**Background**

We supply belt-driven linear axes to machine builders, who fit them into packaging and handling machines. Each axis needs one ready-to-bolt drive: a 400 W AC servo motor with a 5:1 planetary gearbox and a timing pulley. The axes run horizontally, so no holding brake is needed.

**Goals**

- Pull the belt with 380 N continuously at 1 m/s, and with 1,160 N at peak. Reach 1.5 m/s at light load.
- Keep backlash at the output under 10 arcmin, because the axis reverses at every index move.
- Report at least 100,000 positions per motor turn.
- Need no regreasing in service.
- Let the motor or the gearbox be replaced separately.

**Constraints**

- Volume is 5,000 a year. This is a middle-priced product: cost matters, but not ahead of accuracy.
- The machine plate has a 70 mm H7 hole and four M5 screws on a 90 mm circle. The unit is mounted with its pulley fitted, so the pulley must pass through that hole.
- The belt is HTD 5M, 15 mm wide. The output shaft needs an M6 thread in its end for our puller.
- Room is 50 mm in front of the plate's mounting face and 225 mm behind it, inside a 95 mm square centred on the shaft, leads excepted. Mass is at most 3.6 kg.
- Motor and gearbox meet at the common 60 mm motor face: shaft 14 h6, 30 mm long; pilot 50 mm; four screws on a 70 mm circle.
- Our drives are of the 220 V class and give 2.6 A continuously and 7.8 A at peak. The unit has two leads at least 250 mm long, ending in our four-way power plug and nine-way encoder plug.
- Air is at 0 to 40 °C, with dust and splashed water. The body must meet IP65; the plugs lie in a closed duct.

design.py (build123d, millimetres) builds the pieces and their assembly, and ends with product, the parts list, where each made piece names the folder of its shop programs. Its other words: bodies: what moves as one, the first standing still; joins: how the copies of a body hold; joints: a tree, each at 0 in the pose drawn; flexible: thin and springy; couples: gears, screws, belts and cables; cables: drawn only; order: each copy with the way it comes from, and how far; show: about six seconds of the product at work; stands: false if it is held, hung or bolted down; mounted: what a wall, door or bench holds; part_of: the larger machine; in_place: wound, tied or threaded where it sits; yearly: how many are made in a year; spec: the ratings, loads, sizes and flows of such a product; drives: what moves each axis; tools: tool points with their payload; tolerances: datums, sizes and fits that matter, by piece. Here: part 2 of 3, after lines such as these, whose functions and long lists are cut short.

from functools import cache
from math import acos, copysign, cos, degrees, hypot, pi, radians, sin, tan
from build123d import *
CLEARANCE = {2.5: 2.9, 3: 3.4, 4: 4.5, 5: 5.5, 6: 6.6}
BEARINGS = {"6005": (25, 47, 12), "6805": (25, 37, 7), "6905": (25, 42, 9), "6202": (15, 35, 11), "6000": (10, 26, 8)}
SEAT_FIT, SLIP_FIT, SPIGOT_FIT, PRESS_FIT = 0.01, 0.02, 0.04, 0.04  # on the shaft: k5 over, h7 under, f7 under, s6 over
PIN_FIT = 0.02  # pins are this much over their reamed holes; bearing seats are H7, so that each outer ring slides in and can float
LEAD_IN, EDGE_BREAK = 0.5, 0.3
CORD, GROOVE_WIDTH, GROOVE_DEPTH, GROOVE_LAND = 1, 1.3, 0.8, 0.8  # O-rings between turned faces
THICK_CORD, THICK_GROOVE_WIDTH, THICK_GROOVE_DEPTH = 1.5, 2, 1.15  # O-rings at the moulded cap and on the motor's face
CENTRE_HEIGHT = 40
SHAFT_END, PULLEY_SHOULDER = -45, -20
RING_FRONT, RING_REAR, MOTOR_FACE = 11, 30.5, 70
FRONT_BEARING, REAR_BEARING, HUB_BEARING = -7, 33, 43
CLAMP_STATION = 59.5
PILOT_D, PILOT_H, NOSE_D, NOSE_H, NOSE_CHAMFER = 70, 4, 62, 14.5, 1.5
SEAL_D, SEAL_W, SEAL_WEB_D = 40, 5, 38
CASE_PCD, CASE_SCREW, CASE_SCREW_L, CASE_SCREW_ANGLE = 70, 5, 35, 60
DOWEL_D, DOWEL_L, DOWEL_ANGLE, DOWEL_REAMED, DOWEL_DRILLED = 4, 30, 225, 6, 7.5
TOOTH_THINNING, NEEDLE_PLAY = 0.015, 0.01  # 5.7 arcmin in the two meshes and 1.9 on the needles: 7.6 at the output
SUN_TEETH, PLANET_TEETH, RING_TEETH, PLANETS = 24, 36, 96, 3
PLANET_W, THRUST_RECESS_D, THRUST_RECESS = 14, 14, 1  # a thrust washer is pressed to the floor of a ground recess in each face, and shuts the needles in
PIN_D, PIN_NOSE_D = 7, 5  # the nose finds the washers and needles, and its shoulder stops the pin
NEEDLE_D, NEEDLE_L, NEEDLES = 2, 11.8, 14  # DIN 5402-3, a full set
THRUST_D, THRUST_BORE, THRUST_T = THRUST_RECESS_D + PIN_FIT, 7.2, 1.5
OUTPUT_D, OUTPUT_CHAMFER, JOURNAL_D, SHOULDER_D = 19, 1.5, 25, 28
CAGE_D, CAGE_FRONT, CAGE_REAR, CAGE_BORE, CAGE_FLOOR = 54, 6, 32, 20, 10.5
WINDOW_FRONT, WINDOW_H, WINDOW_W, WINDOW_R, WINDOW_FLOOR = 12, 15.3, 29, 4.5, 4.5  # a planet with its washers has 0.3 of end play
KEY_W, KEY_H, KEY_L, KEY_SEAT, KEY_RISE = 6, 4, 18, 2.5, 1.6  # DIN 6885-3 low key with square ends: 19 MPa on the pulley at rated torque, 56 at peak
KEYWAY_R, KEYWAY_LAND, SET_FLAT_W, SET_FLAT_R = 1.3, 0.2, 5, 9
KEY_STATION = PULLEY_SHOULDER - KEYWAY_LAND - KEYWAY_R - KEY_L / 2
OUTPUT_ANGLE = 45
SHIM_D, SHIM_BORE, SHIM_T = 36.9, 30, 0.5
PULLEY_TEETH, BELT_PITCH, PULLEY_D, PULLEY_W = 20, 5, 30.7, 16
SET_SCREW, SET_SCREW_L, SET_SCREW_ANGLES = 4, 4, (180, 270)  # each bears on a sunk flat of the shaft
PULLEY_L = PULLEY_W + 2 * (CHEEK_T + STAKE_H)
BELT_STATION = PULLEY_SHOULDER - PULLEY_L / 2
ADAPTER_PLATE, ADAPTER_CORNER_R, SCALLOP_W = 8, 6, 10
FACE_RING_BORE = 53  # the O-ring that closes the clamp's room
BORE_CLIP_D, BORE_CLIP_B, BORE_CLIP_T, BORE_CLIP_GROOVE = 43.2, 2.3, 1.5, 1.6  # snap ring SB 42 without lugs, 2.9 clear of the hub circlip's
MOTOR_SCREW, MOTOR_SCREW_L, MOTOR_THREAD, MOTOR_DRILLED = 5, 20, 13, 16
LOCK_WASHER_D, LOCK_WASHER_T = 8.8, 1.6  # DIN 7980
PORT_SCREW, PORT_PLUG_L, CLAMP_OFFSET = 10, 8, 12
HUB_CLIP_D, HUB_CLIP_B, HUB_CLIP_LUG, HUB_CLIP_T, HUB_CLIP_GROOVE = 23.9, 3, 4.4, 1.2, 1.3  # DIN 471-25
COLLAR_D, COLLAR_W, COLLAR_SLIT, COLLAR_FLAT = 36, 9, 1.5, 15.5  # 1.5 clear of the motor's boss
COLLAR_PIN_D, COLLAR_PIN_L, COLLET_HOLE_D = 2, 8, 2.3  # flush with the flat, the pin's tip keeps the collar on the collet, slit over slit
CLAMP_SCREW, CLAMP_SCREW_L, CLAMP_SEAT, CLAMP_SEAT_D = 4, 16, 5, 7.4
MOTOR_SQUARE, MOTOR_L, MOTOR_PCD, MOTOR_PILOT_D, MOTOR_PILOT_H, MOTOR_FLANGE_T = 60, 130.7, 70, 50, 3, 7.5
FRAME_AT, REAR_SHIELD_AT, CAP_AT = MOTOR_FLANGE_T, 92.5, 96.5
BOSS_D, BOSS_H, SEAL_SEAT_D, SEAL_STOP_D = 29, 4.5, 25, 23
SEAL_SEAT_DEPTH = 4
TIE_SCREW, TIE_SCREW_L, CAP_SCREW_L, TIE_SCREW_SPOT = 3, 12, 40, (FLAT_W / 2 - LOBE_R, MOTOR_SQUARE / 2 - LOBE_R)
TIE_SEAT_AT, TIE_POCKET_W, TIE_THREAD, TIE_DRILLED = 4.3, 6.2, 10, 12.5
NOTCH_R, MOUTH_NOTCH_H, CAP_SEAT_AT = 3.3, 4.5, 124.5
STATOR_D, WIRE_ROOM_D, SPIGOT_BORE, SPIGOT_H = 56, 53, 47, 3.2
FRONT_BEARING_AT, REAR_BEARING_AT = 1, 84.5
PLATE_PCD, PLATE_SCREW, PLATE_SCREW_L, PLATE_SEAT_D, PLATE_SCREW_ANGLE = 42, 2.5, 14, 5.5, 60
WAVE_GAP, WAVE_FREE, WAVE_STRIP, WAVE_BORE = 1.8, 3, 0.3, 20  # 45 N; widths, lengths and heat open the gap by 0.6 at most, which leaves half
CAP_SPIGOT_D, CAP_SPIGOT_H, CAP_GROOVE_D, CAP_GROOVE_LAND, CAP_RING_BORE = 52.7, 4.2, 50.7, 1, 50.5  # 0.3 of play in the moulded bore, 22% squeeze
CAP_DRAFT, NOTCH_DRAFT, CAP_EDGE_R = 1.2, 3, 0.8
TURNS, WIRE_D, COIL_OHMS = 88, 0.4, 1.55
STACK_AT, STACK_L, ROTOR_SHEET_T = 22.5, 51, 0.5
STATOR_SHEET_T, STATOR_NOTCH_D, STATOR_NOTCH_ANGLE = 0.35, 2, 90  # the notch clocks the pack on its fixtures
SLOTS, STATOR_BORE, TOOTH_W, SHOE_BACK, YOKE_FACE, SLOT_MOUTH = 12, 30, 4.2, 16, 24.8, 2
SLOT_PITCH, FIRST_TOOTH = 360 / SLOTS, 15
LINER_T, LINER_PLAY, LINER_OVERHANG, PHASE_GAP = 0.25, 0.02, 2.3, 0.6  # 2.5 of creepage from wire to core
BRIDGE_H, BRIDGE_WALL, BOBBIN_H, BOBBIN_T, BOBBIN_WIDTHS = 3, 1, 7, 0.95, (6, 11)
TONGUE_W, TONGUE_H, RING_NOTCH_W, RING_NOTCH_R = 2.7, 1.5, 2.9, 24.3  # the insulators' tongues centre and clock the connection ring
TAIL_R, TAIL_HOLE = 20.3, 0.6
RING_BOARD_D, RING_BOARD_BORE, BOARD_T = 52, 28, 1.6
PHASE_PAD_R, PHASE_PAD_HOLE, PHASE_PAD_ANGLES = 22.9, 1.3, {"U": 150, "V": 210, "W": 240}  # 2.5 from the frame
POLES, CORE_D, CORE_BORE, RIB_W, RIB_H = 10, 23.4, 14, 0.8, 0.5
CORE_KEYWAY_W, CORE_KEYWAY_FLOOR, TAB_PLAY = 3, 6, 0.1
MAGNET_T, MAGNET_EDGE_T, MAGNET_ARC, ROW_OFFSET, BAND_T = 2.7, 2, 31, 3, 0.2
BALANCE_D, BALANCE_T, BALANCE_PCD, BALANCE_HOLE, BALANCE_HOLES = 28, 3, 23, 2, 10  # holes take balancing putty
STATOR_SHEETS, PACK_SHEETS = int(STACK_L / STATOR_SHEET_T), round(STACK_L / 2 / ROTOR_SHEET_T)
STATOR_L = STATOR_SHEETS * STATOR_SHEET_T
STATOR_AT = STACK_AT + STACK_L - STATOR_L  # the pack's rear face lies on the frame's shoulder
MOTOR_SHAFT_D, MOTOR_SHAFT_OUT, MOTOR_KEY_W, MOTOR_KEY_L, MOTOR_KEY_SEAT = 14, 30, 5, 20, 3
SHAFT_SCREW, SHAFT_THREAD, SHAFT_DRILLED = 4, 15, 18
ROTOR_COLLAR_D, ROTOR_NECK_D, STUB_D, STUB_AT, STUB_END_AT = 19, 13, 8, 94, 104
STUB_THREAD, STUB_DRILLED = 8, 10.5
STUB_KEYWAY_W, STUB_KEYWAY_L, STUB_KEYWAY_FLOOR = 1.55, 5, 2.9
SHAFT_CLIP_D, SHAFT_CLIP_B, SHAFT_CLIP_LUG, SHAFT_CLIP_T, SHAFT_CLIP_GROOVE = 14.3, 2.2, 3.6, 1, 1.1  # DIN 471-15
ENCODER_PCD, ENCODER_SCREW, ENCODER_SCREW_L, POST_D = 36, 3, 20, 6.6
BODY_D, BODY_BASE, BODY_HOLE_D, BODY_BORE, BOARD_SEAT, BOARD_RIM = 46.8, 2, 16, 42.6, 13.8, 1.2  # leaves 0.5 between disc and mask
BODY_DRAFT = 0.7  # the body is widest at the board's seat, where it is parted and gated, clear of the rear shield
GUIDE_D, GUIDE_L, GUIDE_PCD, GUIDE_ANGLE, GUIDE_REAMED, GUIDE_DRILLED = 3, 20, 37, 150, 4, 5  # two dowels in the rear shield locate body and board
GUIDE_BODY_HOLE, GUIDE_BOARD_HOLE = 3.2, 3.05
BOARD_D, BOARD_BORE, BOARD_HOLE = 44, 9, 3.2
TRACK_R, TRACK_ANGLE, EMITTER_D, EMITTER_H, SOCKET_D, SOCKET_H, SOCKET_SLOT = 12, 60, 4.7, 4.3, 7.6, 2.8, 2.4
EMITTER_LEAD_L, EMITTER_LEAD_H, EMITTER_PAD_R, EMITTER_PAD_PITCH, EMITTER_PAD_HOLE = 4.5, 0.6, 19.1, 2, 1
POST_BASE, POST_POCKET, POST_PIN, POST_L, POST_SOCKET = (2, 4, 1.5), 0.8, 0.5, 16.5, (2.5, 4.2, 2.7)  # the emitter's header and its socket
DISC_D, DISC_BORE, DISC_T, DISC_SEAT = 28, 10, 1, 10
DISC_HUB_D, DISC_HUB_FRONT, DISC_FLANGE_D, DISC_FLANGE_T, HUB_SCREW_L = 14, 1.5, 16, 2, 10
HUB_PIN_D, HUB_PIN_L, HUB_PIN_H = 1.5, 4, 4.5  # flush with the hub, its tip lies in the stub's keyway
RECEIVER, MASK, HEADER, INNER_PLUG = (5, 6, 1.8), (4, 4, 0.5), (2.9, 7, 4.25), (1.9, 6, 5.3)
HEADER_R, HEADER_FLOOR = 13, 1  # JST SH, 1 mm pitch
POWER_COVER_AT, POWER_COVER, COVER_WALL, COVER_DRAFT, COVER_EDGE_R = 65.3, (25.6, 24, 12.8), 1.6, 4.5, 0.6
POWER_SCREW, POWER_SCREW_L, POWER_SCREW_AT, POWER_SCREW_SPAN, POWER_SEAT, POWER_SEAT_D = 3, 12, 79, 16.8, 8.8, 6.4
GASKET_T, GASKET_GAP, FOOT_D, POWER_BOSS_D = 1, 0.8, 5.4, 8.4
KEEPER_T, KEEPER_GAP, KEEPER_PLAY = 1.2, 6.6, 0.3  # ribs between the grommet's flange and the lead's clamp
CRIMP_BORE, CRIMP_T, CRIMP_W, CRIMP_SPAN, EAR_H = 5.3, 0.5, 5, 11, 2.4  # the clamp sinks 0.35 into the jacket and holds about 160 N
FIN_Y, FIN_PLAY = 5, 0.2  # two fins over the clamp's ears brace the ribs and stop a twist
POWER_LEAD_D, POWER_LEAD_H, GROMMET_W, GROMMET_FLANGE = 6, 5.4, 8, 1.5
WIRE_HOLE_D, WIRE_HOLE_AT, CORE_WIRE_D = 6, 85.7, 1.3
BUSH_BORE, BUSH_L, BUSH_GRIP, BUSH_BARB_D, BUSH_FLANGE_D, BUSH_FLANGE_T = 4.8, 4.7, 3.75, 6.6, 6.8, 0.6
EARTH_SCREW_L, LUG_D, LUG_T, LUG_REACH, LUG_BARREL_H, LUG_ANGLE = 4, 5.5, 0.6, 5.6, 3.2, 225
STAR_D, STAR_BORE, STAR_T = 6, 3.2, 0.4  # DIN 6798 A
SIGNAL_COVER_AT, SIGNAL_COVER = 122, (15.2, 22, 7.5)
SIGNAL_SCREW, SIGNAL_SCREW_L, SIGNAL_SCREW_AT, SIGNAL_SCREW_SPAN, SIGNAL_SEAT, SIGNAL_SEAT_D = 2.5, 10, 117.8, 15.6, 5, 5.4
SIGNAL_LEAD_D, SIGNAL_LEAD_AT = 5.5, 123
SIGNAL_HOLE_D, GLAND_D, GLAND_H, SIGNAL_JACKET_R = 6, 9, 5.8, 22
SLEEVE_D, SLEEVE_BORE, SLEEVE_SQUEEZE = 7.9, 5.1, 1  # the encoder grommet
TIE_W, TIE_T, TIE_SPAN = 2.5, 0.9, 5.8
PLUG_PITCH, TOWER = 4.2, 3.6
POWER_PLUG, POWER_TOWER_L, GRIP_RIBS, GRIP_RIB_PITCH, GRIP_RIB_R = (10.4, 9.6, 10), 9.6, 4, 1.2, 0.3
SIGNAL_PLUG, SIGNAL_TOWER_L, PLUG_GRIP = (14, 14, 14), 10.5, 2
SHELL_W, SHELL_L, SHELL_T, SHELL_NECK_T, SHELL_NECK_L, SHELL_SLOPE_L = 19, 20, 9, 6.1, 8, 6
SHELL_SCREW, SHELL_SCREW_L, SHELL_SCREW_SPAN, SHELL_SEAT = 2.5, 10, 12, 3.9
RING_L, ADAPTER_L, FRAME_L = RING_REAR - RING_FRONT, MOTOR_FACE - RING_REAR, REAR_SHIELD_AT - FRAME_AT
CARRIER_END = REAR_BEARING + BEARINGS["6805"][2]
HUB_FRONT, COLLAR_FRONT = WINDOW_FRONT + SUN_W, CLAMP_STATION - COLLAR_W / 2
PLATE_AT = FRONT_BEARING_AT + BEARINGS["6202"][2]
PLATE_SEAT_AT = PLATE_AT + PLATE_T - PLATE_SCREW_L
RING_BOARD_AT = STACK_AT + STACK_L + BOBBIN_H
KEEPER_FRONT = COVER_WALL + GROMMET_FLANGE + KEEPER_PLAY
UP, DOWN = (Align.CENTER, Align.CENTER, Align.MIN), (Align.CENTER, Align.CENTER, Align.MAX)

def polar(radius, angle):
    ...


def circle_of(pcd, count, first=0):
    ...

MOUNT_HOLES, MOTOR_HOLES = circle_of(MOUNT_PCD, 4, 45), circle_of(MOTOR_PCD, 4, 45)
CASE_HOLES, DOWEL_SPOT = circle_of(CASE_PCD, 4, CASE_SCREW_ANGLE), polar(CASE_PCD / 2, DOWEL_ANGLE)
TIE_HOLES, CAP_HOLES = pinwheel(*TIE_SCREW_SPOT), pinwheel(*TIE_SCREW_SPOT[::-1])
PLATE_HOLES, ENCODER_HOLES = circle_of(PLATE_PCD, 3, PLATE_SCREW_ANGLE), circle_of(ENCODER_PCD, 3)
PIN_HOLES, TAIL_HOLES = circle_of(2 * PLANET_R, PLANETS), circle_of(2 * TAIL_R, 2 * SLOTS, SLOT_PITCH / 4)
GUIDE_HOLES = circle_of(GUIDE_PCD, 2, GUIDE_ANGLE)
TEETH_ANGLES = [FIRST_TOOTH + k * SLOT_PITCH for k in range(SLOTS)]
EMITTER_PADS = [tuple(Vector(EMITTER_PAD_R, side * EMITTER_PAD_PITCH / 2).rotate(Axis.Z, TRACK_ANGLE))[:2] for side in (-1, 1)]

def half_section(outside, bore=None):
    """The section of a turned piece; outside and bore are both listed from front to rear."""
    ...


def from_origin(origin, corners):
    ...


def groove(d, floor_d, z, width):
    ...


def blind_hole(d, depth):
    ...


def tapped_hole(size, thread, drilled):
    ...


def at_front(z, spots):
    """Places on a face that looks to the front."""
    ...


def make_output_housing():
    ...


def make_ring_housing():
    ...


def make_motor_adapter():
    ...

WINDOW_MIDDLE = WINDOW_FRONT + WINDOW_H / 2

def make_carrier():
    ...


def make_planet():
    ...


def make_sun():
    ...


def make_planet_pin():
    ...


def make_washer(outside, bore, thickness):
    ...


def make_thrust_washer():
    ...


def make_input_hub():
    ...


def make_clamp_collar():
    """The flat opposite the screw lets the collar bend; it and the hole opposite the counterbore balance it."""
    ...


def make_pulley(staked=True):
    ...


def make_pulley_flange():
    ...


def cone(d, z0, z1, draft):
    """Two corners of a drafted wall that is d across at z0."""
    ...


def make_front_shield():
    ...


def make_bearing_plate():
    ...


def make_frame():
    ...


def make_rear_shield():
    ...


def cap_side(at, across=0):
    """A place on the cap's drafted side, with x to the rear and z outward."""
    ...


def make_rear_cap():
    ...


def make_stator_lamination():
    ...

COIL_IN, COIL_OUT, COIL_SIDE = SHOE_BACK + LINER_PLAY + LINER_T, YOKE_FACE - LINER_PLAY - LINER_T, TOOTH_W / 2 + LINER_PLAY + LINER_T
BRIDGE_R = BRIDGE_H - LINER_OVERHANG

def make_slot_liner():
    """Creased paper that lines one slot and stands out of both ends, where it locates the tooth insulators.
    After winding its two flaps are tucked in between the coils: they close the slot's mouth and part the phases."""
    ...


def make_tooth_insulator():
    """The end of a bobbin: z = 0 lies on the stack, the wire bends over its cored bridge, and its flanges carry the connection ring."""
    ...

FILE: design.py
def make_coil():
    """Heaped toward the yoke; both tails rise to the connection ring. The two coils of a pair are wound in opposite hands."""
    with BuildPart() as coil:
        build = COIL_OUT * tan(radians(SLOT_PITCH / 2)) - PHASE_GAP - COIL_SIDE
        with BuildSketch(Plane.YZ.offset(COIL_OUT)):
            RectangleRounded(2 * (COIL_SIDE + build), STATOR_L + 2 * (BRIDGE_H + build), BRIDGE_R + build)
        extrude(amount=COIL_IN - COIL_OUT, taper=SLOT_PITCH / 2)
        with Locations(*[(*polar(TAIL_R, side * SLOT_PITCH / 4), STATOR_L / 2 + BRIDGE_H) for side in (-1, 1)]):
            Cylinder(WIRE_D / 2, BOBBIN_H - BRIDGE_H + BOARD_T + 0.5, align=UP)
        with BuildSketch(Plane.YZ):
            RectangleRounded(2 * COIL_SIDE, STATOR_L + 2 * BRIDGE_H, BRIDGE_R)
        extrude(amount=YOKE_FACE, mode=Mode.SUBTRACT)
    return coil.part


def ring_board_outline():
    with BuildSketch() as outline:
        Circle(RING_BOARD_D / 2)
        with PolarLocations(RING_NOTCH_R, SLOTS, FIRST_TOOTH):
            RectangleRounded(2 * RING_NOTCH_W, RING_NOTCH_W, 0.5, align=(Align.MIN, Align.CENTER), mode=Mode.SUBTRACT)
    return outline.sketch


def make_connection_ring():
    with BuildPart() as ring:
        extrude(ring_board_outline(), amount=BOARD_T)
        Hole(RING_BOARD_BORE / 2)
        with Locations(*TAIL_HOLES):
            Hole(TAIL_HOLE / 2)
        with Locations(*[polar(PHASE_PAD_R, a) for a in PHASE_PAD_ANGLES.values()]):
            Hole(PHASE_PAD_HOLE / 2)
    return ring.part


# ---- Rotor
CORE_SEAT = STACK_AT - BALANCE_T, STACK_AT + STACK_L + BALANCE_T
MOTOR_SHAFT_OUTSIDE = from_origin(-MOTOR_SHAFT_OUT, [
    (MOTOR_SHAFT_D - SEAT_FIT, -MOTOR_SHAFT_OUT, LEAD_IN), (MOTOR_SHAFT_D - SEAT_FIT, -BOSS_H), (BEARINGS["6202"][0] + SEAT_FIT, -BOSS_H, EDGE_BREAK),
    *groove(BEARINGS["6202"][0] + SEAT_FIT, SHAFT_CLIP_D, FRONT_BEARING_AT - SHAFT_CLIP_GROOVE, SHAFT_CLIP_GROOVE), (BEARINGS["6202"][0] + SEAT_FIT, PLATE_AT),
    (ROTOR_COLLAR_D, PLATE_AT, EDGE_BREAK), (ROTOR_COLLAR_D, CORE_SEAT[0], EDGE_BREAK), (CORE_BORE + PRESS_FIT, CORE_SEAT[0]), (CORE_BORE + PRESS_FIT, CORE_SEAT[1]),
    (ROTOR_NECK_D, CORE_SEAT[1] + 2), (ROTOR_NECK_D, REAR_BEARING_AT), (BEARINGS["6000"][0] + SEAT_FIT, REAR_BEARING_AT), (BEARINGS["6000"][0] + SEAT_FIT, STUB_AT, LEAD_IN),
    (STUB_D - SLIP_FIT, STUB_AT), (STUB_D - SLIP_FIT, STUB_END_AT, LEAD_IN)])
MOTOR_SHAFT_L = MOTOR_SHAFT_OUT + STUB_END_AT
REAR_KEYWAYS = [  # width, floor, closed end and open end: for the rotor packs' tabs, and for the disc hub's pin
    (CORE_KEYWAY_W, CORE_KEYWAY_FLOOR, MOTOR_SHAFT_OUT + STACK_AT - CORE_KEYWAY_W / 2, MOTOR_SHAFT_OUT + REAR_BEARING_AT),
    (STUB_KEYWAY_W, STUB_KEYWAY_FLOOR, MOTOR_SHAFT_L - STUB_KEYWAY_L, MOTOR_SHAFT_L)]


def make_motor_shaft():
    with BuildPart() as shaft:
        revolve(half_section(MOTOR_SHAFT_OUTSIDE), Axis.Z)
        with Locations(*at_front(0, [(0, 0)])):
            tapped_hole(SHAFT_SCREW, SHAFT_THREAD, SHAFT_DRILLED)
        with Locations((0, 0, MOTOR_SHAFT_L)):
            tapped_hole(SHAFT_SCREW, STUB_THREAD, STUB_DRILLED)
        with BuildSketch(Plane((0, MOTOR_SHAFT_D / 2 - MOTOR_KEY_SEAT, 0), (0, 0, 1), (0, 1, 0))):
            SlotOverall(2 * MOTOR_KEY_L, MOTOR_KEY_W)
        extrude(amount=MOTOR_KEY_W, mode=Mode.SUBTRACT)
        for width, floor, closed_end, open_end in REAR_KEYWAYS:
            with BuildSketch(Plane((0, floor, open_end), (0, 0, 1), (0, 1, 0))):
                SlotOverall(2 * (open_end - closed_end), width)
            extrude(amount=MOTOR_KEY_W, mode=Mode.SUBTRACT)
    return shaft.part


def core_bore(stock=0):
    """The rotor core's bore with its tab; stock is left all round for shaving."""
    with BuildSketch() as bore:
        Circle(CORE_BORE / 2 - stock)
        with Locations((0, CORE_BORE / 2)):
            RectangleRounded(CORE_KEYWAY_W - TAB_PLAY + 2 * stock, CORE_BORE - 2 * (CORE_KEYWAY_FLOOR + TAB_PLAY - stock), ROTOR_SHEET_T / 2 + stock, mode=Mode.SUBTRACT)
    return bore.sketch


def make_rotor_lamination():
    """The ribs stand half of the rows' offset off the tab, so the second pack is the first turned over."""
    with BuildPart() as lamination:
        with BuildSketch():
            Circle(CORE_D / 2)
            with PolarLocations(CORE_D / 2, POLES, 180 / POLES - ROW_OFFSET / 2):
                Rectangle(2 * RIB_H, RIB_W)
            add(core_bore(), mode=Mode.SUBTRACT)
        extrude(amount=ROTOR_SHEET_T)
    return lamination.part


def make_magnet():
    with BuildPart() as magnet:
        with BuildSketch():
            with BuildLine():
                seat = ThreePointArc([polar(CORE_D / 2, a) for a in (-MAGNET_ARC / 2, 0, MAGNET_ARC / 2)])
                crown = ThreePointArc(polar(CORE_D / 2 + MAGNET_EDGE_T, -MAGNET_ARC / 2), (CORE_D / 2 + MAGNET_T, 0), polar(CORE_D / 2 + MAGNET_EDGE_T, MAGNET_ARC / 2))
                Line(seat @ 0, crown @ 0)
                Line(seat @ 1, crown @ 1)
            make_face()
        extrude(amount=STACK_L / 2, dir=(0, 0, 1))
    return magnet.part


def make_retaining_band():
    """Wound taut over one row of magnets: it lies on each crown and runs straight to the next."""
    edge_x, edge_y = polar(CORE_D / 2 + MAGNET_EDGE_T, MAGNET_ARC / 2)
    rise = CORE_D / 2 + MAGNET_T - edge_x
    crown_r = (edge_y**2 + rise**2) / (2 * rise)
    with BuildPart() as band:
        with BuildSketch():
            for corner_r, mode in ((crown_r + BAND_T, Mode.ADD), (crown_r, Mode.SUBTRACT)):
                add(rounded_polygon(CORE_D / 2 + MAGNET_T - crown_r, corner_r), mode=mode)
        extrude(amount=STACK_L / 2)
    return band.part


def rounded_polygon(centres_r, corner_r):
    with BuildSketch() as outline:
        RegularPolygon(centres_r + corner_r / cos(pi / POLES), POLES)
        fillet(outline.vertices(), corner_r)
    return outline.sketch


BALANCE_OUTSIDE, BALANCE_BORE = [(BALANCE_D, z, EDGE_BREAK) for z in (0, BALANCE_T)], [(CORE_BORE, z, EDGE_BREAK) for z in (0, BALANCE_T)]
BALANCE_SPOTS = circle_of(BALANCE_PCD, BALANCE_HOLES, 180 / BALANCE_HOLES)


def make_balance_ring():
    with BuildPart() as ring:
        revolve(half_section(BALANCE_OUTSIDE, BALANCE_BORE), Axis.Z)
        with Locations(*BALANCE_SPOTS):
            Hole(BALANCE_HOLE / 2)
    return ring.part


def make_wave_washer(outside=26.06, bore=WAVE_BORE, strip=WAVE_STRIP, height=WAVE_GAP + 0.3, wave=11):
    """Squeezed from its free height, and drawn 0.15 into bearing and shield; it clings in the bearing's bore."""
    rise = (height - strip) / 2
    with BuildPart() as washer:
        with BuildSketch(Plane.XZ):
            with BuildLine():
                for lift in (rise, rise + strip):
                    for k in range(-3, 4):
                        ThreePointArc(((2 * k - 1) * wave / 4, lift), (k * wave / 2, lift + (rise if k % 2 else -rise)), ((2 * k + 1) * wave / 4, lift))
                for end in (-7 * wave / 4, 7 * wave / 4):
                    Line((end, rise), (end, rise + strip))
            make_face()
        extrude(amount=outside, both=True)
        Cylinder(outside / 2, 4 * height, mode=Mode.INTERSECT)
        Hole(bore / 2)
    return washer.part


# ---- Encoder
def make_encoder_body():
    with BuildPart() as body:
        top, foot = BOARD_SEAT + BOARD_RIM, cone(BODY_D, BOARD_SEAT, 0, -BODY_DRAFT)[1]
        revolve(half_section(
            [(*foot, LEAD_IN), *cone(BODY_D, BOARD_SEAT, top, -BODY_DRAFT)],
            [(BODY_HOLE_D, 0), (BODY_HOLE_D, BODY_BASE), *cone(BODY_BORE, BODY_BASE, BOARD_SEAT, 1), *cone(BOARD_D + 0.3, BOARD_SEAT, top, 3)]), Axis.Z)
        fillet(body.edges().filter_by(GeomType.CIRCLE).filter_by(lambda e: abs(e.radius - BODY_BORE / 2) < 0.01), BODY_BASE / 3)
        with BuildSketch(Plane.XY.offset(BODY_BASE)):
            with PolarLocations(ENCODER_PCD / 2 + 0.6, 3):
                SlotCenterToCenter(1.2, POST_D)
        extrude(amount=BOARD_SEAT - BODY_BASE, taper=1)
        with BuildSketch(Plane.XY.offset(BODY_BASE)):
            with PolarLocations(TRACK_R, 1, TRACK_ANGLE):
                Circle(SOCKET_D / 2)
                Circle(EMITTER_D / 2 + 0.05, mode=Mode.SUBTRACT)
                Rectangle(SOCKET_D, SOCKET_SLOT, align=(Align.MIN, Align.CENTER), mode=Mode.SUBTRACT)
        extrude(amount=SOCKET_H)
        with Locations(*ENCODER_HOLES):
            Cone(CLEARANCE[ENCODER_SCREW] / 2 + 0.15, CLEARANCE[ENCODER_SCREW] / 2, BOARD_SEAT, align=UP, mode=Mode.SUBTRACT)
        with Locations(*GUIDE_HOLES):
            Cone(GUIDE_BODY_HOLE / 2 + 0.2, GUIDE_BODY_HOLE / 2, BODY_BASE, align=UP, mode=Mode.SUBTRACT)
        with BuildSketch(Plane.XY.offset(BODY_BASE)):
            with PolarLocations(EMITTER_PAD_R, 1, TRACK_ANGLE):
                Rectangle(POST_BASE[0] + 0.1, POST_BASE[1] + 0.1)
        extrude(amount=-POST_POCKET, mode=Mode.SUBTRACT)
    return body.part


DISC_HUB_OUTSIDE = from_origin(DISC_HUB_FRONT, [
    (DISC_HUB_D, DISC_HUB_FRONT, EDGE_BREAK), (DISC_HUB_D, DISC_SEAT - DISC_FLANGE_T), (DISC_FLANGE_D, DISC_SEAT - DISC_FLANGE_T), (DISC_FLANGE_D, DISC_SEAT),
    (DISC_BORE - SPIGOT_FIT, DISC_SEAT), (DISC_BORE - SPIGOT_FIT, DISC_SEAT + DISC_T, EDGE_BREAK)])
DISC_HUB_BORE = from_origin(DISC_HUB_FRONT, [
    (STUB_D, DISC_HUB_FRONT, EDGE_BREAK), (STUB_D, STUB_END_AT - CAP_AT), (CLEARANCE[SHAFT_SCREW], STUB_END_AT - CAP_AT), (CLEARANCE[SHAFT_SCREW], DISC_SEAT + DISC_T)])


def make_disc_hub():
    with BuildPart() as hub:
        revolve(half_section(DISC_HUB_OUTSIDE, DISC_HUB_BORE), Axis.Z)
        with Locations(Plane((0, DISC_HUB_D / 2, HUB_PIN_H - DISC_HUB_FRONT), z_dir=(0, 1, 0))):
            blind_hole(HUB_PIN_D, DISC_HUB_D / 2)
    return hub.part


def make_code_disc():
    with BuildPart() as disc:
        revolve(half_section([(DISC_D, 0), (DISC_D, DISC_T)], [(DISC_BORE, 0, EDGE_BREAK), (DISC_BORE, DISC_T)]), Axis.Z)
    return disc.part


def make_encoder_board():
    with BuildPart() as board:
        add(make_washer(BOARD_D, BOARD_BORE, BOARD_T))
        with Locations(*ENCODER_HOLES):
            Hole(BOARD_HOLE / 2)
        with Locations(*GUIDE_HOLES):
            Hole(GUIDE_BOARD_HOLE / 2)
        with Locations(*EMITTER_PADS):
            Hole(EMITTER_PAD_HOLE / 2)
    return board.part


def make_emitter():
    with BuildPart() as emitter:
        Cylinder(EMITTER_D / 2, EMITTER_H + 1, align=UP)
        fillet(emitter.edges().sort_by(Axis.Z)[-1], 1)
        with BuildSketch(Plane.YZ):
            with Locations((-0.6, EMITTER_LEAD_H), (0.6, EMITTER_LEAD_H)):
                Circle(0.25)
        extrude(amount=EMITTER_LEAD_L)
    return emitter.part


def make_emitter_header():
    """Two stiff pins: the emitter is soldered to their feet, and the board plugs onto their tips."""
    with BuildPart() as header:
        Box(*POST_BASE, align=UP)
        with GridLocations(0, EMITTER_PAD_PITCH, 1, 2):
            Box(POST_PIN, POST_PIN, POST_L, align=UP)
        chamfer(header.edges().group_by(Axis.Z)[-1], POST_PIN / 3)
    return header.part


def make_emitter_socket():
    with BuildPart() as socket:
        Box(*POST_SOCKET, align=UP)
        with GridLocations(0, EMITTER_PAD_PITCH, 1, 2):
            Box(POST_PIN, POST_PIN, POST_SOCKET[2], align=UP, mode=Mode.SUBTRACT)
    return socket.part


def make_block(size):
    with BuildPart() as block:
        Box(*size, align=UP)
    return block.part


def make_header():
    with BuildPart() as header:
        Box(*HEADER, align=UP)
        with Locations((0, 0, HEADER_FLOOR)):
            Box(*INNER_PLUG, align=UP, mode=Mode.SUBTRACT)
            with Locations((INNER_PLUG[0] / 2, 2)):
                Box(1, 0.7, INNER_PLUG[2], align=UP, mode=Mode.SUBTRACT)
    return header.part


def make_inner_plug():
    """A rib on one side keys it."""
    with BuildPart() as plug:
        Box(*INNER_PLUG, align=UP)
        with Locations((INNER_PLUG[0] / 2, 2)):
            Box(0.8, 0.6, INNER_PLUG[2], align=UP)
    return plug.part


# ---- Cable outlets
def cover_block(length, width, height, front_draft, inset=0):
    """A drafted block from x = 0, or the room inside it."""
    lean, front = height * tan(radians(COVER_DRAFT)), height * tan(radians(front_draft))
    with BuildPart() as block:
        with Locations(Location((inset, 0, 0), (90, 0, 0))):
            Wedge(length - 2 * inset, height, width - 2 * inset, front, lean, length - 2 * inset - lean, width - 2 * inset - lean, align=(Align.MIN, Align.MIN, Align.CENTER))
    return block.part


def arch(width, plane):
    """The outline of the power grommet: round over the lead, and flat on the gasket."""
    with BuildSketch(plane) as outline:
        with Locations((0, POWER_LEAD_H)):
            Circle(width / 2)
        Trapezoid(width + 0.4, POWER_LEAD_H, 88, align=(Align.CENTER, Align.MIN))
        with Locations((0, GASKET_GAP)):
            Rectangle(2 * width, POWER_LEAD_H, align=(Align.CENTER, Align.MAX), mode=Mode.SUBTRACT)
    return outline.sketch


POWER_SCREW_SPOTS = [(POWER_SCREW_AT - POWER_COVER_AT, side * POWER_SCREW_SPAN / 2) for side in (-1, 1)]


def open_to_sides(spots, d):
    """A slot of width d from each screw out through the cover's side."""
    with BuildSketch() as slots:
        with Locations(*[(x, y + copysign(d / 2, y)) for x, y in spots]):
            SlotCenterToCenter(d, d, rotation=90)
    return slots.sketch


def screw_cores(spots, seat, size):
    with BuildPart() as cores:
        with Locations(*spots):
            Cone(CLEARANCE[size] / 2 + 0.1, CLEARANCE[size] / 2, seat, align=UP)
    return cores.part


def power_cover_room():
    """What is hollow from below: the room between the screw bosses, ribs and fins, the arch and the screw holes."""
    length, width, height = POWER_COVER
    with BuildPart() as room:
        add(cover_block(length, width, height - COVER_WALL, 1, COVER_WALL))
        fillet(room.edges().filter_by(lambda e: e.center().Z > 1), COVER_EDGE_R)
        extrude(open_to_sides(POWER_SCREW_SPOTS, POWER_BOSS_D), amount=height, dir=(0, 0, 1), taper=-1, mode=Mode.SUBTRACT)
        with BuildSketch():
            with Locations(*[(KEEPER_FRONT, side * width / 2) for side in (-1, 1)]):
                Rectangle(KEEPER_T, width - KEEPER_GAP, align=(Align.MIN, Align.CENTER))
        extrude(amount=height, taper=-0.6, mode=Mode.SUBTRACT)
        with BuildSketch(Plane.XY.offset(POWER_LEAD_H + EAR_H / 2 + FIN_PLAY)):
            with Locations(*[(KEEPER_FRONT + KEEPER_T / 2, side * FIN_Y) for side in (-1, 1)]):
                Rectangle(POWER_SCREW_SPOTS[0][0] - KEEPER_FRONT - KEEPER_T / 2, KEEPER_T, align=(Align.MIN, Align.CENTER))
        extrude(amount=height, taper=-0.6, mode=Mode.SUBTRACT)
        extrude(arch(GROMMET_W, Plane.YZ.offset(-1)), amount=COVER_WALL + 2)
        add(screw_cores(POWER_SCREW_SPOTS, POWER_SEAT, POWER_SCREW))
    return room.part


def make_power_cover():
    """It stands on two feet round its screws, so its rim squeezes the gasket by a fifth and no more."""
    with BuildPart() as cover:
        add(cover_block(*POWER_COVER, 1))
        fillet(cover.edges().filter_by(lambda e: e.center().Z > 1), COVER_EDGE_R)
        split(bisect_by=Plane.XY.offset(GASKET_GAP))
        with Locations(*POWER_SCREW_SPOTS):
            Cylinder(FOOT_D / 2, GASKET_GAP, align=UP)
        add(power_cover_room(), mode=Mode.SUBTRACT)
        extrude(Plane.XY.offset(POWER_SEAT) * open_to_sides(POWER_SCREW_SPOTS, POWER_SEAT_D), amount=POWER_SEAT, dir=(0, 0, 1), taper=-NOTCH_DRAFT, mode=Mode.SUBTRACT)
    return cover.part


def make_power_gasket():
    """It passes inside the screws, and is wider in front, under the grommet."""
    length, width, _ = POWER_COVER
    front = COVER_WALL + GROMMET_FLANGE
    with BuildPart() as gasket:
        with BuildSketch():
            RectangleRounded(length, width, COVER_EDGE_R, align=(Align.MIN, Align.CENTER))
            add(open_to_sides(POWER_SCREW_SPOTS, FOOT_D + 0.4), mode=Mode.SUBTRACT)
            with BuildSketch(mode=Mode.SUBTRACT):
                with Locations((front, 0)):
                    RectangleRounded(length - front - COVER_WALL, width - 2 * COVER_WALL, COVER_EDGE_R, align=(Align.MIN, Align.CENTER))
                add(open_to_sides(POWER_SCREW_SPOTS, FOOT_D + 0.4 + 2 * COVER_WALL), mode=Mode.SUBTRACT)
        extrude(amount=GASKET_T)
    return gasket.part


def make_power_grommet():
    """A little larger than its arch, so that the cover squeezes it onto the lead."""
    with BuildPart() as grommet:
        extrude(arch(GROMMET_W + 0.4, Plane.XY), amount=COVER_WALL)
        extrude(arch(GROMMET_W + 2 * GROMMET_FLANGE, Plane.XY.offset(COVER_WALL)), amount=GROMMET_FLANGE)
        with Locations((0, POWER_LEAD_H)):
            Hole(POWER_LEAD_D / 2)
    return grommet.part

SIGNAL_COVER_FRONT = SIGNAL_COVER_AT - SIGNAL_COVER[0] / 2
SIGNAL_SCREW_SPOTS = [(SIGNAL_SCREW_AT - SIGNAL_COVER_FRONT, side * SIGNAL_SCREW_SPAN / 2) for side in (-1, 1)]


def encoder_cover_room():
    """What is hollow from below: the grommet's pocket, the lead's hole, four corings and the screw holes."""
    length, width, height = SIGNAL_COVER
    with BuildPart() as room:
        with Locations((SIGNAL_LEAD_AT - SIGNAL_COVER_FRONT, 0)):
            Cone(GLAND_D / 2, GLAND_D / 2 - 0.3, GLAND_H, align=UP)
            Cylinder(SIGNAL_LEAD_D / 2 + 0.2, height, align=UP)
        with BuildSketch():
            with Locations(*[(length - 4.6, side * (width / 2 - 3.6)) for side in (-1, 1)]):
                RectangleRounded(5.6, 3.8, 1)
            with Locations((2.7, -3.3), (2.7, 3.3)):
                Circle(1.2)
        extrude(amount=GLAND_H, taper=COVER_DRAFT)
        add(screw_cores(SIGNAL_SCREW_SPOTS, SIGNAL_SEAT, SIGNAL_SCREW))
    return room.part


def make_encoder_cover():
    with BuildPart() as cover:
        add(cover_block(*SIGNAL_COVER, COVER_DRAFT))
        fillet(cover.edges().filter_by(lambda e: e.center().Z > 1), 2 * COVER_EDGE_R)
        add(encoder_cover_room(), mode=Mode.SUBTRACT)
        with BuildSketch(Plane.XY.offset(SIGNAL_SEAT)):
            with Locations(*[(x - SIGNAL_SEAT_D / 2, y + copysign(SIGNAL_SEAT_D / 2, y)) for x, y in SIGNAL_SCREW_SPOTS]):
                RectangleRounded(2 * SIGNAL_SEAT_D, 2 * SIGNAL_SEAT_D, SIGNAL_SEAT_D / 2)
        extrude(amount=SIGNAL_SEAT, taper=-NOTCH_DRAFT, mode=Mode.SUBTRACT)
    return cover.part


def make_encoder_grommet():
    """Stretched over the lead, and squeezed by 15% between cover and cap; it fills 82% of its pocket."""
    with BuildPart() as grommet:
        Cone(SLEEVE_D / 2, SLEEVE_D / 2 - 0.3, GLAND_H + SLEEVE_SQUEEZE, align=UP)
        Hole(SLEEVE_BORE / 2)
    return grommet.part


def make_power_lead_stop():
    """A two-ear clamp, as crimped on the jacket."""
    with BuildPart() as clamp:
        with BuildSketch():
            Circle(CRIMP_BORE / 2 + CRIMP_T)
            RectangleRounded(CRIMP_SPAN, EAR_H, 2 * CRIMP_T)
            Circle(CRIMP_BORE / 2, mode=Mode.SUBTRACT)
            with PolarLocations(CRIMP_SPAN / 2 - EAR_H / 2, 2):
                Circle(EAR_H / 2 - CRIMP_T, mode=Mode.SUBTRACT)
        extrude(amount=CRIMP_W)
    return clamp.part


def make_wire_bush():
    """Slit in four, so that its barb snaps in behind the frame's wall."""
    with BuildPart() as bush:
        shank = WIRE_HOLE_D - 0.1
        revolve(half_section(
            [(shank - 0.2, -BUSH_L), (BUSH_BARB_D, -BUSH_GRIP), (shank, -BUSH_GRIP), (shank, 0), (BUSH_FLANGE_D, 0), (BUSH_FLANGE_D, BUSH_FLANGE_T)],
            [(BUSH_BORE, -BUSH_L), (BUSH_BORE, BUSH_FLANGE_T, EDGE_BREAK)]), Axis.Z)
        with Locations(Rot(0, 0, 45), Rot(0, 0, -45)):
            Box(2 * BUSH_BARB_D, 0.8, BUSH_L, align=DOWN, mode=Mode.SUBTRACT)
    return bush.part


def make_earth_washer():
    with BuildPart() as washer:
        add(make_washer(STAR_D, STAR_BORE, STAR_T))
        with PolarLocations(STAR_D / 2, 9):
            Box(1.4, 0.5, STAR_T, align=UP, mode=Mode.SUBTRACT)
    return washer.part


def make_earth_lug():
    with BuildPart() as lug:
        with BuildSketch():
            Circle(LUG_D / 2)
            Rectangle(LUG_REACH, 2.4, align=(Align.MAX, Align.CENTER))
            Circle(1.6, mode=Mode.SUBTRACT)
        extrude(amount=LUG_T)
        with BuildSketch(Plane.YZ.offset(-LUG_REACH)):
            with Locations((0, LUG_BARREL_H)):
                Circle(1.2)
            Rectangle(1.2, LUG_BARREL_H, align=(Align.CENTER, Align.MIN))
            with Locations((0, LUG_BARREL_H)):
                Circle(CORE_WIRE_D / 2, mode=Mode.SUBTRACT)
        extrude(amount=2.5)
    return lug.part


# ---- Plugs
def make_plug(body, ways, tower_l, ribs=0):
    """A square housing of 4.2 mm pitch: one tower a contact, every third one keyed, a latch on +y, and grip ribs opposite."""
    with BuildPart() as plug:
        Box(*body, align=UP)
        with BuildSketch(Plane.XY.offset(body[2])):
            with GridLocations(PLUG_PITCH, PLUG_PITCH, ways, ways) as grid:
                Rectangle(TOWER, TOWER)
            with Locations(*[spot.position + (0, TOWER / 2) + (side * TOWER / 2, 0) for spot in grid.local_locations[::3] for side in (-1, 1)]):
                Rectangle(1.1, 1.1, rotation=45, mode=Mode.SUBTRACT)
        extrude(amount=tower_l)
        with GridLocations(PLUG_PITCH, PLUG_PITCH, ways, ways):
            Box(2.2, 2.2, body[2] + tower_l, align=UP, mode=Mode.SUBTRACT)
        with BuildSketch(Plane.YZ):
            with Locations((body[1] / 2, body[2])):
                Polygon((0, -3), (1.6, -3), (1.6, -7.5), (3.2, -7.5), (2.8, -3), (2.8, 6.5), (1.8, 6.5), (0.6, 4.5), (1.6, 4.5), (1.6, -1.5), (0, -1.5), align=None)
        extrude(amount=1.7, both=True)
        if ribs:
            with BuildSketch(Plane.YZ):
                with Locations(*[(-body[1] / 2, (k + 1) * GRIP_RIB_PITCH) for k in range(ribs)]):
                    Circle(GRIP_RIB_R)
            extrude(amount=body[0] / 2, both=True)
    return plug.part


def make_backshell_half():
    """Parts on y = 0; one screw head and one nut sink into each half."""
    with BuildPart() as shell:
        with BuildSketch(Plane.YZ):
            steps = 5
            rise, run = (SHELL_T - SHELL_NECK_T) / steps, SHELL_SLOPE_L / steps
            ribs = [(-SHELL_NECK_T - (k + up) * rise, SHELL_NECK_L + (k + 0.4 * up) * run) for k in range(steps) for up in (0, 1)]
            Polygon((0, 0), (-SHELL_NECK_T, 0), *ribs, (-SHELL_T, SHELL_L), (0, SHELL_L), align=None)
        extrude(amount=SHELL_W / 2, both=True)
        fillet(shell.edges().filter_by(Axis.Y).group_by(Axis.Z)[0], 1)
        with BuildSketch(Plane.XY.offset(SHELL_L)):
            Rectangle(*SIGNAL_PLUG[:2])
        extrude(amount=-PLUG_GRIP, mode=Mode.SUBTRACT)
        with BuildSketch(Plane.YZ):
            Polygon((0, SHELL_NECK_L), (-4, SHELL_NECK_L), (-6.2, SHELL_NECK_L + SHELL_SLOPE_L), (-6.2, SHELL_L), (0, SHELL_L), align=None)
        extrude(amount=6.2, both=True, mode=Mode.SUBTRACT)
        Cylinder(SIGNAL_LEAD_D / 2, SHELL_L, align=UP, mode=Mode.SUBTRACT)
        with BuildSketch(Plane.XZ.offset(SHELL_SEAT)):
            with Locations((-SHELL_SCREW_SPAN / 2, SHELL_NECK_L / 2)):
                Circle(2.7)
            with Locations((SHELL_SCREW_SPAN / 2, SHELL_NECK_L / 2)):
                RegularPolygon(2.55, 6, major_radius=False, rotation=30)
        extrude(amount=SHELL_T, mode=Mode.SUBTRACT)
        with Locations(*[Plane((side * SHELL_SCREW_SPAN / 2, 0, SHELL_NECK_L / 2), z_dir=(0, 1, 0)) for side in (-1, 1)]):
            Hole(CLEARANCE[SHELL_SCREW] / 2)
    return shell.part


def make_cable_tie(lead_d, span=0):
    """Drawn tight: it presses a little into its lead, or into two that lie span apart."""
    with BuildPart() as tie:
        loop = lead_d - 0.1
        with BuildSketch():
            with Locations((span / 2 + loop / 2 + 1, 0)):
                RectangleRounded(2.4, 3.6, 0.6)
            for d, mode in ((loop + 2 * TIE_T, Mode.ADD), (loop, Mode.SUBTRACT)):
                if span:
                    SlotCenterToCenter(span, d, mode=mode)
                else:
                    Circle(d / 2, mode=mode)
        extrude(amount=TIE_W / 2, both=True)
    return tie.part


# ---- Standard parts
def make_cap_screw(d, length):
    head_d, key = {3: (5.5, 2.5), 4: (7, 3), 5: (8.5, 4)}[d]
    with BuildPart() as screw:
        revolve(half_section([(d, -length, 0.12 * d), (d, 0), (head_d, 0), (head_d, d, 0.09 * d)]), Axis.Z)
        with BuildSketch(Plane.XY.offset(d)):
            RegularPolygon(key / 2, 6, major_radius=False)
        extrude(amount=-0.55 * d, mode=Mode.SUBTRACT)
    return screw.part


def make_pan_screw(d, length):
    head_d, head_h = {2.5: (5, 2.1), 3: (5.6, 2.4)}[d]
    with BuildPart() as screw:
        revolve(half_section([(d, -length, 0.12 * d), (d, 0), (head_d, 0), (head_d, head_h)]), Axis.Z)
        fillet(screw.edges().sort_by(Axis.Z)[-1], 0.5 * head_h)
        with BuildSketch(Plane.XY.offset(head_h)):
            Rectangle(0.55 * head_d, 0.14 * head_d)
            Rectangle(0.14 * head_d, 0.55 * head_d)
        extrude(amount=-0.6 * head_h, mode=Mode.SUBTRACT)
    return screw.part


def make_set_screw(d, length):
    with BuildPart() as screw:
        revolve(half_section([(d, -length, min(0.12 * d, 0.6)), (d, 0)]), Axis.Z)
        with BuildSketch():
            RegularPolygon(d / 4, 6, major_radius=False)
        extrude(amount=-0.4 * length, mode=Mode.SUBTRACT)
    return screw.part


def make_nut(d=SHELL_SCREW, flats=5, height=2):
    with BuildPart() as nut:
        with BuildSketch():
            RegularPolygon(flats / 2, 6, major_radius=False)
            Circle(d / 2, mode=Mode.SUBTRACT)
        extrude(amount=height)
    return nut.part


def make_roller(d, length, chamfer_size):
    with BuildPart() as roller:
        revolve(half_section([(d, 0, chamfer_size), (d, length, chamfer_size)]), Axis.Z)
    return roller.part


def make_spring_pin(d, length):
    with BuildPart() as pin:
        revolve(half_section([(d + PIN_FIT, 0, 0.1 * d), (d + PIN_FIT, length, 0.1 * d)], [(0.6 * d, 0), (0.6 * d, length)]), Axis.Z)
        Box(d, 0.1 * d, length, align=(Align.MIN, Align.CENTER, Align.MIN), mode=Mode.SUBTRACT)
    return pin.part


def make_bearing_ring(size, outer, sunk=0.4):
    bore, outside, width = BEARINGS[size]
    middle, land, ball_d = bore + 0.32 * (outside - bore), bore + 0.72 * (outside - bore), 0.3 * (outside - bore)
    with BuildPart() as ring:
        if outer:
            revolve(half_section([(outside, 0, EDGE_BREAK), (outside, width, EDGE_BREAK)], [(land, 0), *groove(land, middle + 0.2, sunk, width - 2 * sunk), (land, width)]), Axis.Z)
        else:
            revolve(half_section([(middle, 0), (middle, width)], [(bore, 0, EDGE_BREAK), (bore, width, EDGE_BREAK)]), Axis.Z)
        with Locations((0, 0, width / 2)):
            Torus((bore + outside) / 4, ball_d / 2 + (0 if outer else 0.05), mode=Mode.ADD if outer else Mode.SUBTRACT)
    return ring.part


def make_circlip(groove_d, width, lug, thickness):
    """DIN 471, with its two lugs for the pliers."""
    with BuildPart() as clip:
        eye_r = (groove_d + lug) / 2
        eyes = [polar(eye_r, side * degrees(0.8 * lug / eye_r)) for side in (-1, 1)]
        with BuildSketch():
            Circle(groove_d / 2 + width)
            with Locations(*eyes):
                Circle(lug / 2)
            Circle(groove_d / 2 + 0.01, mode=Mode.SUBTRACT)
            Rectangle(groove_d, 0.8 * lug, align=(Align.MIN, Align.CENTER), mode=Mode.SUBTRACT)
            with Locations(*eyes):
                Circle(0.23 * lug, mode=Mode.SUBTRACT)
        extrude(amount=thickness)
    return clip.part


def make_snap_ring(groove_d, width, thickness):
    """For a bore; its gap lets it close enough to pass."""
    with BuildPart() as ring:
        add(make_washer(groove_d, groove_d - 2 * width, thickness))
        Box(groove_d, 3 * width, thickness, align=(Align.MIN, Align.CENTER, Align.MIN), mode=Mode.SUBTRACT)
    return ring.part


def make_o_ring(bore, cord=CORD):
    with BuildPart() as ring:
        Torus((bore + cord) / 2, cord / 2)
    return ring.part


def make_shaft_seal(shaft, seat, width):
    """A dust lip in front, and the sealing lip behind it."""
    with BuildPart() as seal:
        revolve(half_section([(seat + 0.1, 0, EDGE_BREAK), (seat + 0.1, width, LEAD_IN)], [
            (shaft + 0.6, 0), (shaft + 1.4, 1.5), (shaft - 0.4, width - 1.6), (shaft + 1.4, width - 0.6), (shaft + 4, width - 0.6), (shaft + 4, 1.6), (seat - 3, 1.6), (seat - 3, width)]), Axis.Z)
    return seal.part


def make_key():
    with BuildPart() as key:
        Box(KEY_H, KEY_W, KEY_L, align=(Align.MIN, Align.CENTER, Align.CENTER))
    return key.part


def make_lock_washer():
    with BuildPart() as washer:
        add(make_washer(LOCK_WASHER_D, MOTOR_SCREW + 0.1, LOCK_WASHER_T))
        Box(LOCK_WASHER_D, 0.5, LOCK_WASHER_T, align=(Align.MIN, Align.CENTER, Align.MIN), mode=Mode.SUBTRACT)
    return washer.part


# ---- Places
CENTRE_LINE = Plane((0, 0, CENTRE_HEIGHT), (-1, 0, 0), (0, 1, 0)).location
FRONT, REAR, SIDE, TOP = (0, -1, 0), (0, 1, 0), (1, 0, 0), (0, 0, 1)
TO_FRONT = Rot(180, 0, 0)


def gearbox(station, angle=0, spot=(0, 0)):
    return CENTRE_LINE * Rot(0, 0, angle) * Pos(*spot, station)


def motor(at, angle=0, spot=(0, 0)):
    return gearbox(MOTOR_FACE + at, angle, spot)


def output(station, spot=(0, 0)):
    return gearbox(station, OUTPUT_ANGLE, spot)


def encoder(height, angle=0, spot=(0, 0)):
    return motor(CAP_AT + height, angle, spot)


def outward(angle):
    return Rot(0, 0, angle) * Rot(0, 90, 0)


POWER_OUTLET = motor(POWER_COVER_AT) * Plane((-MOTOR_SQUARE / 2, 0, 0), (0, 0, 1), (-1, 0, 0)).location
EARTH_PLACE = POWER_OUTLET * Pos(POWER_SCREW_AT - POWER_COVER_AT, 0, 0) * Rot(0, 0, LUG_ANGLE)
SIGNAL_OUTLET = motor(CAP_AT) * cap_side(SIGNAL_COVER_FRONT).location
SIGNAL_PLUG_PLACE = Pos(134, 217.5, 8.7) * Rot(0, 0, 76) * Rot(-52, 0, 0) * Rot(0, 0, -40)
POWER_PLUG_PLACE = Pos(95, 242, 31) * Rot(0, 0, 103) * Rot(-55, 0, 0) * Rot(0, 0, -50)
TIE_PLACE = Pos(82, 108, 6) * Rot(0, 0, -12) * Rot(0, 96, 0) * Rot(0, 0, -110)
PLANET_FRONT = WINDOW_MIDDLE - PLANET_W / 2
ROWS = [(STACK_AT, -ROW_OFFSET / 2), (STACK_AT + STACK_L / 2, ROW_OFFSET / 2)]
PACK_PLACES = [motor(STACK_AT), motor(STACK_AT + STACK_L) * Rot(0, 180, 0)]
NEEDLE_SPOTS = circle_of(PIN_D + PIN_FIT + NEEDLE_D + NEEDLE_PLAY / 2, NEEDLES)
O_RING_MIDDLE = GROOVE_LAND + GROOVE_WIDTH / 2

if __name__ == "__main__":
    planet, planet_pin, thrust_washer, needle = make_planet(), make_planet_pin(), make_thrust_washer(), make_roller(NEEDLE_D, NEEDLE_L, 0.2)
    stator_lamination, insulator, coil = make_stator_lamination(), make_tooth_insulator(), make_coil()
    rotor_lamination, magnet, pulley_flange, backshell_half = make_rotor_lamination(), make_magnet(), make_pulley_flange(), make_backshell_half()
    case_screw, motor_screw, lock_washer = make_cap_screw(CASE_SCREW, CASE_SCREW_L), make_cap_screw(MOTOR_SCREW, MOTOR_SCREW_L), make_lock_washer()
    tie_screw, cap_screw, plate_screw = make_cap_screw(TIE_SCREW, TIE_SCREW_L), make_cap_screw(TIE_SCREW, CAP_SCREW_L), make_pan_screw(PLATE_SCREW, PLATE_SCREW_L)
    encoder_screw, power_screw, signal_screw = make_pan_screw(ENCODER_SCREW, ENCODER_SCREW_L), make_pan_screw(POWER_SCREW, POWER_SCREW_L), make_pan_screw(SIGNAL_SCREW, SIGNAL_SCREW_L)
    set_screw, shell_screw, shell_nut, encoder_dowel = make_set_screw(SET_SCREW, SET_SCREW_L), make_pan_screw(SHELL_SCREW, SHELL_SCREW_L), make_nut(), make_roller(GUIDE_D, GUIDE_L, EDGE_BREAK)
    band, balance_ring, slot_liner = make_retaining_band(), make_balance_ring(), make_slot_liner()
    shell_halves = [SIGNAL_PLUG_PLACE * Rot(0, 0, a) for a in (0, 180)]
    assembly = Compound(children=[
        gearbox(0) * make_output_housing(),  # Output housing-1
        gearbox(RING_FRONT) * make_ring_housing(),  # Ring housing-1
        gearbox(RING_REAR) * make_motor_adapter(),  # Motor adapter-1
        gearbox(RING_FRONT + (RING_L - DOWEL_L) / 2, 0, DOWEL_SPOT) * make_roller(DOWEL_D, DOWEL_L, 0.4),  # Dowel-1
        *[gearbox(RING_REAR + ADAPTER_PLATE, 0, spot) * case_screw for spot in CASE_HOLES],  # Housing screw
        gearbox(CLAMP_STATION, 0, (-CLAMP_OFFSET, MOTOR_SQUARE / 2)) * outward(90) * make_set_screw(PORT_SCREW, PORT_PLUG_L),  # Access plug-1
        gearbox(-NOSE_H) * make_shaft_seal(JOURNAL_D, SEAL_D, SEAL_W),  # Output seal-1
        output(SHAFT_END) * make_carrier(),  # Carrier-1
        gearbox(FRONT_BEARING) * make_bearing_ring("6005", False),  # Output bearing inner-1
        gearbox(FRONT_BEARING) * make_bearing_ring("6005", True),  # Output bearing outer-1
        gearbox(REAR_BEARING) * make_bearing_ring("6805", False),  # Carrier bearing inner-1
        gearbox(REAR_BEARING) * make_bearing_ring("6805", True),  # Carrier bearing outer-1
        gearbox(CARRIER_END) * make_washer(SHIM_D, SHIM_BORE, SHIM_T),  # Shim-1
        *[output(PLANET_FRONT, spot) * planet for spot in PIN_HOLES],  # Planet
        *[output(CAGE_FRONT, spot) * planet_pin for spot in PIN_HOLES],  # Planet pin
        *[output(PLANET_FRONT + z, spot) * thrust_washer for spot in PIN_HOLES for z in (THRUST_RECESS - THRUST_T, PLANET_W - THRUST_RECESS)],  # Thrust washer
        *[output(WINDOW_MIDDLE - NEEDLE_L / 2, spot) * Pos(*off) * needle for spot in PIN_HOLES for off in NEEDLE_SPOTS],  # Needle
        gearbox(WINDOW_FRONT, OUTPUT_ANGLE + 180 / SUN_TEETH) * make_sun(),  # Sun-1
        gearbox(HUB_FRONT) * make_input_hub(),  # Input hub-1
        gearbox(HUB_BEARING) * make_bearing_ring("6905", False),  # Hub bearing inner-1
        gearbox(HUB_BEARING) * make_bearing_ring("6905", True),  # Hub bearing outer-1
        gearbox(HUB_BEARING + BEARINGS["6905"][2]) * make_circlip(HUB_CLIP_D, HUB_CLIP_B, HUB_CLIP_LUG, HUB_CLIP_T),  # Hub circlip-1
        gearbox(HUB_BEARING + BEARINGS["6905"][2]) * make_snap_ring(BORE_CLIP_D, BORE_CLIP_B, BORE_CLIP_T),  # Bore circlip-1
        gearbox(COLLAR_FRONT) * make_clamp_collar(),  # Clamp collar-1
        gearbox(CLAMP_STATION, 0, (-CLAMP_OFFSET, CLAMP_SEAT)) * outward(90) * make_cap_screw(CLAMP_SCREW, CLAMP_SCREW_L),  # Clamp screw-1
        gearbox(CLAMP_STATION, 0, (COLLAR_FLAT - COLLAR_PIN_L, 0)) * outward(0) * make_spring_pin(COLLAR_PIN_D, COLLAR_PIN_L),  # Collar pin-1
        motor(-THICK_GROOVE_DEPTH / 2) * make_o_ring(FACE_RING_BORE, THICK_CORD),  # Face O-ring-1
        output(KEY_STATION, (OUTPUT_D / 2 - KEY_SEAT, 0)) * make_key(),  # Key-1
        output(PULLEY_SHOULDER - PULLEY_L) * make_pulley(),  # Pulley-1
        *[output(BELT_STATION) * turn * Pos(0, 0, PULLEY_W / 2) * pulley_flange for turn in (TO_FRONT, Rot())],  # Pulley flange
        *[output(BELT_STATION) * outward(a) * Pos(0, 0, SET_FLAT_R + SET_SCREW_L) * set_screw for a in SET_SCREW_ANGLES],  # Set screw
        *[motor(MOTOR_FLANGE_T, 0, spot) * lock_washer for spot in MOTOR_HOLES],  # Spring washer
        *[motor(MOTOR_FLANGE_T + LOCK_WASHER_T, 0, spot) * motor_screw for spot in MOTOR_HOLES],  # Motor screw
        motor(0) * make_front_shield(),  # Front shield-1
        motor(-BOSS_H) * make_shaft_seal(BEARINGS["6202"][0], SEAL_SEAT_D, SEAL_SEAT_DEPTH),  # Motor seal-1
        motor(FRAME_AT) * make_frame(),  # Frame-1
        motor(REAR_SHIELD_AT) * make_rear_shield(),  # Rear shield-1
        motor(CAP_AT) * make_rear_cap(),  # Rear cap-1
        *[place * tie_screw for place in [motor(TIE_SEAT_AT, 0, spot) * TO_FRONT for spot in TIE_HOLES] + [motor(CAP_AT, 0, spot) for spot in TIE_HOLES]],  # Shield screw
        *[motor(CAP_SEAT_AT, 0, spot) * cap_screw for spot in CAP_HOLES],  # Cap screw
        motor(FRAME_AT + O_RING_MIDDLE) * make_o_ring(STATOR_D - 2 * CORD),  # Front O-ring-1
        motor(REAR_SHIELD_AT - O_RING_MIDDLE) * make_o_ring(WIRE_ROOM_D - 2 * CORD),  # Rear O-ring-1
        motor(CAP_AT + CAP_GROOVE_LAND + THICK_GROOVE_WIDTH / 2) * make_o_ring(CAP_RING_BORE, THICK_CORD),  # Cap O-ring-1
        motor(PLATE_AT) * make_bearing_plate(),  # Bearing plate-1
        *[motor(PLATE_SEAT_AT, 0, spot) * TO_FRONT * plate_screw for spot in PLATE_HOLES],  # Plate screw
        *[motor(STATOR_AT + k * STATOR_SHEET_T, FIRST_TOOTH) * stator_lamination for k in range(STATOR_SHEETS)],  # Stator lamination
        *[motor(STATOR_AT + STATOR_L / 2, a) * slot_liner for a in TEETH_ANGLES],  # Slot liner
        *[motor(STATOR_AT + STATOR_L / 2, a) * turn * Pos(0, 0, STATOR_L / 2) * insulator for turn in (TO_FRONT, Rot()) for a in TEETH_ANGLES],  # Tooth insulator
        *[motor(STATOR_AT + STATOR_L / 2, a) * coil for a in TEETH_ANGLES],  # Coil
        motor(RING_BOARD_AT) * make_connection_ring(),  # Connection ring-1
        motor(-MOTOR_SHAFT_OUT) * make_motor_shaft(),  # Motor shaft-1
        *[place * Pos(0, 0, k * ROTOR_SHEET_T) * rotor_lamination for place in PACK_PLACES for k in range(PACK_SHEETS)],  # Rotor lamination
        *[motor(at, angle + 360 * k / POLES) * magnet for at, angle in ROWS for k in range(POLES)],  # Magnet
        *[motor(at, angle) * band for at, angle in ROWS],  # Retaining band
        *[motor(at) * balance_ring for at in (CORE_SEAT[0], CORE_SEAT[1] - BALANCE_T)],  # Balance ring
        motor(FRONT_BEARING_AT) * make_bearing_ring("6202", False),  # Front bearing inner-1
        motor(FRONT_BEARING_AT) * make_bearing_ring("6202", True),  # Front bearing outer-1
        motor(FRONT_BEARING_AT - SHAFT_CLIP_T) * make_circlip(SHAFT_CLIP_D, SHAFT_CLIP_B, SHAFT_CLIP_LUG, SHAFT_CLIP_T),  # Shaft circlip-1
        motor(REAR_BEARING_AT) * make_bearing_ring("6000", False),  # Rear bearing inner-1
        motor(REAR_BEARING_AT) * make_bearing_ring("6000", True),  # Rear bearing outer-1
        motor(REAR_SHIELD_AT - 0.15) * make_wave_washer(),  # Wave washer-1
        encoder(0) * make_encoder_body(),  # Encoder body-1
        *[encoder(-GUIDE_REAMED, 0, spot) * encoder_dowel for spot in GUIDE_HOLES],  # Encoder dowel
        encoder(BODY_BASE, TRACK_ANGLE, (TRACK_R, 0)) * make_emitter(),  # Emitter-1
        encoder(BODY_BASE - POST_POCKET, TRACK_ANGLE, (EMITTER_PAD_R, 0)) * make_emitter_header(),  # Emitter header-1
        encoder(BOARD_SEAT + BOARD_T, TRACK_ANGLE, (EMITTER_PAD_R, 0)) * make_emitter_socket(),  # Emitter socket-1
        encoder(DISC_HUB_FRONT) * make_disc_hub(),  # Disc hub-1
        encoder(HUB_PIN_H, 0, (0, DISC_HUB_D / 2 - HUB_PIN_L)) * outward(90) * make_spring_pin(HUB_PIN_D, HUB_PIN_L),  # Hub pin-1
        encoder(DISC_SEAT) * make_code_disc(),  # Code disc-1
        encoder(DISC_SEAT + DISC_T) * make_cap_screw(SHAFT_SCREW, HUB_SCREW_L),  # Hub screw-1
        encoder(BOARD_SEAT) * make_encoder_board(),  # Encoder board-1
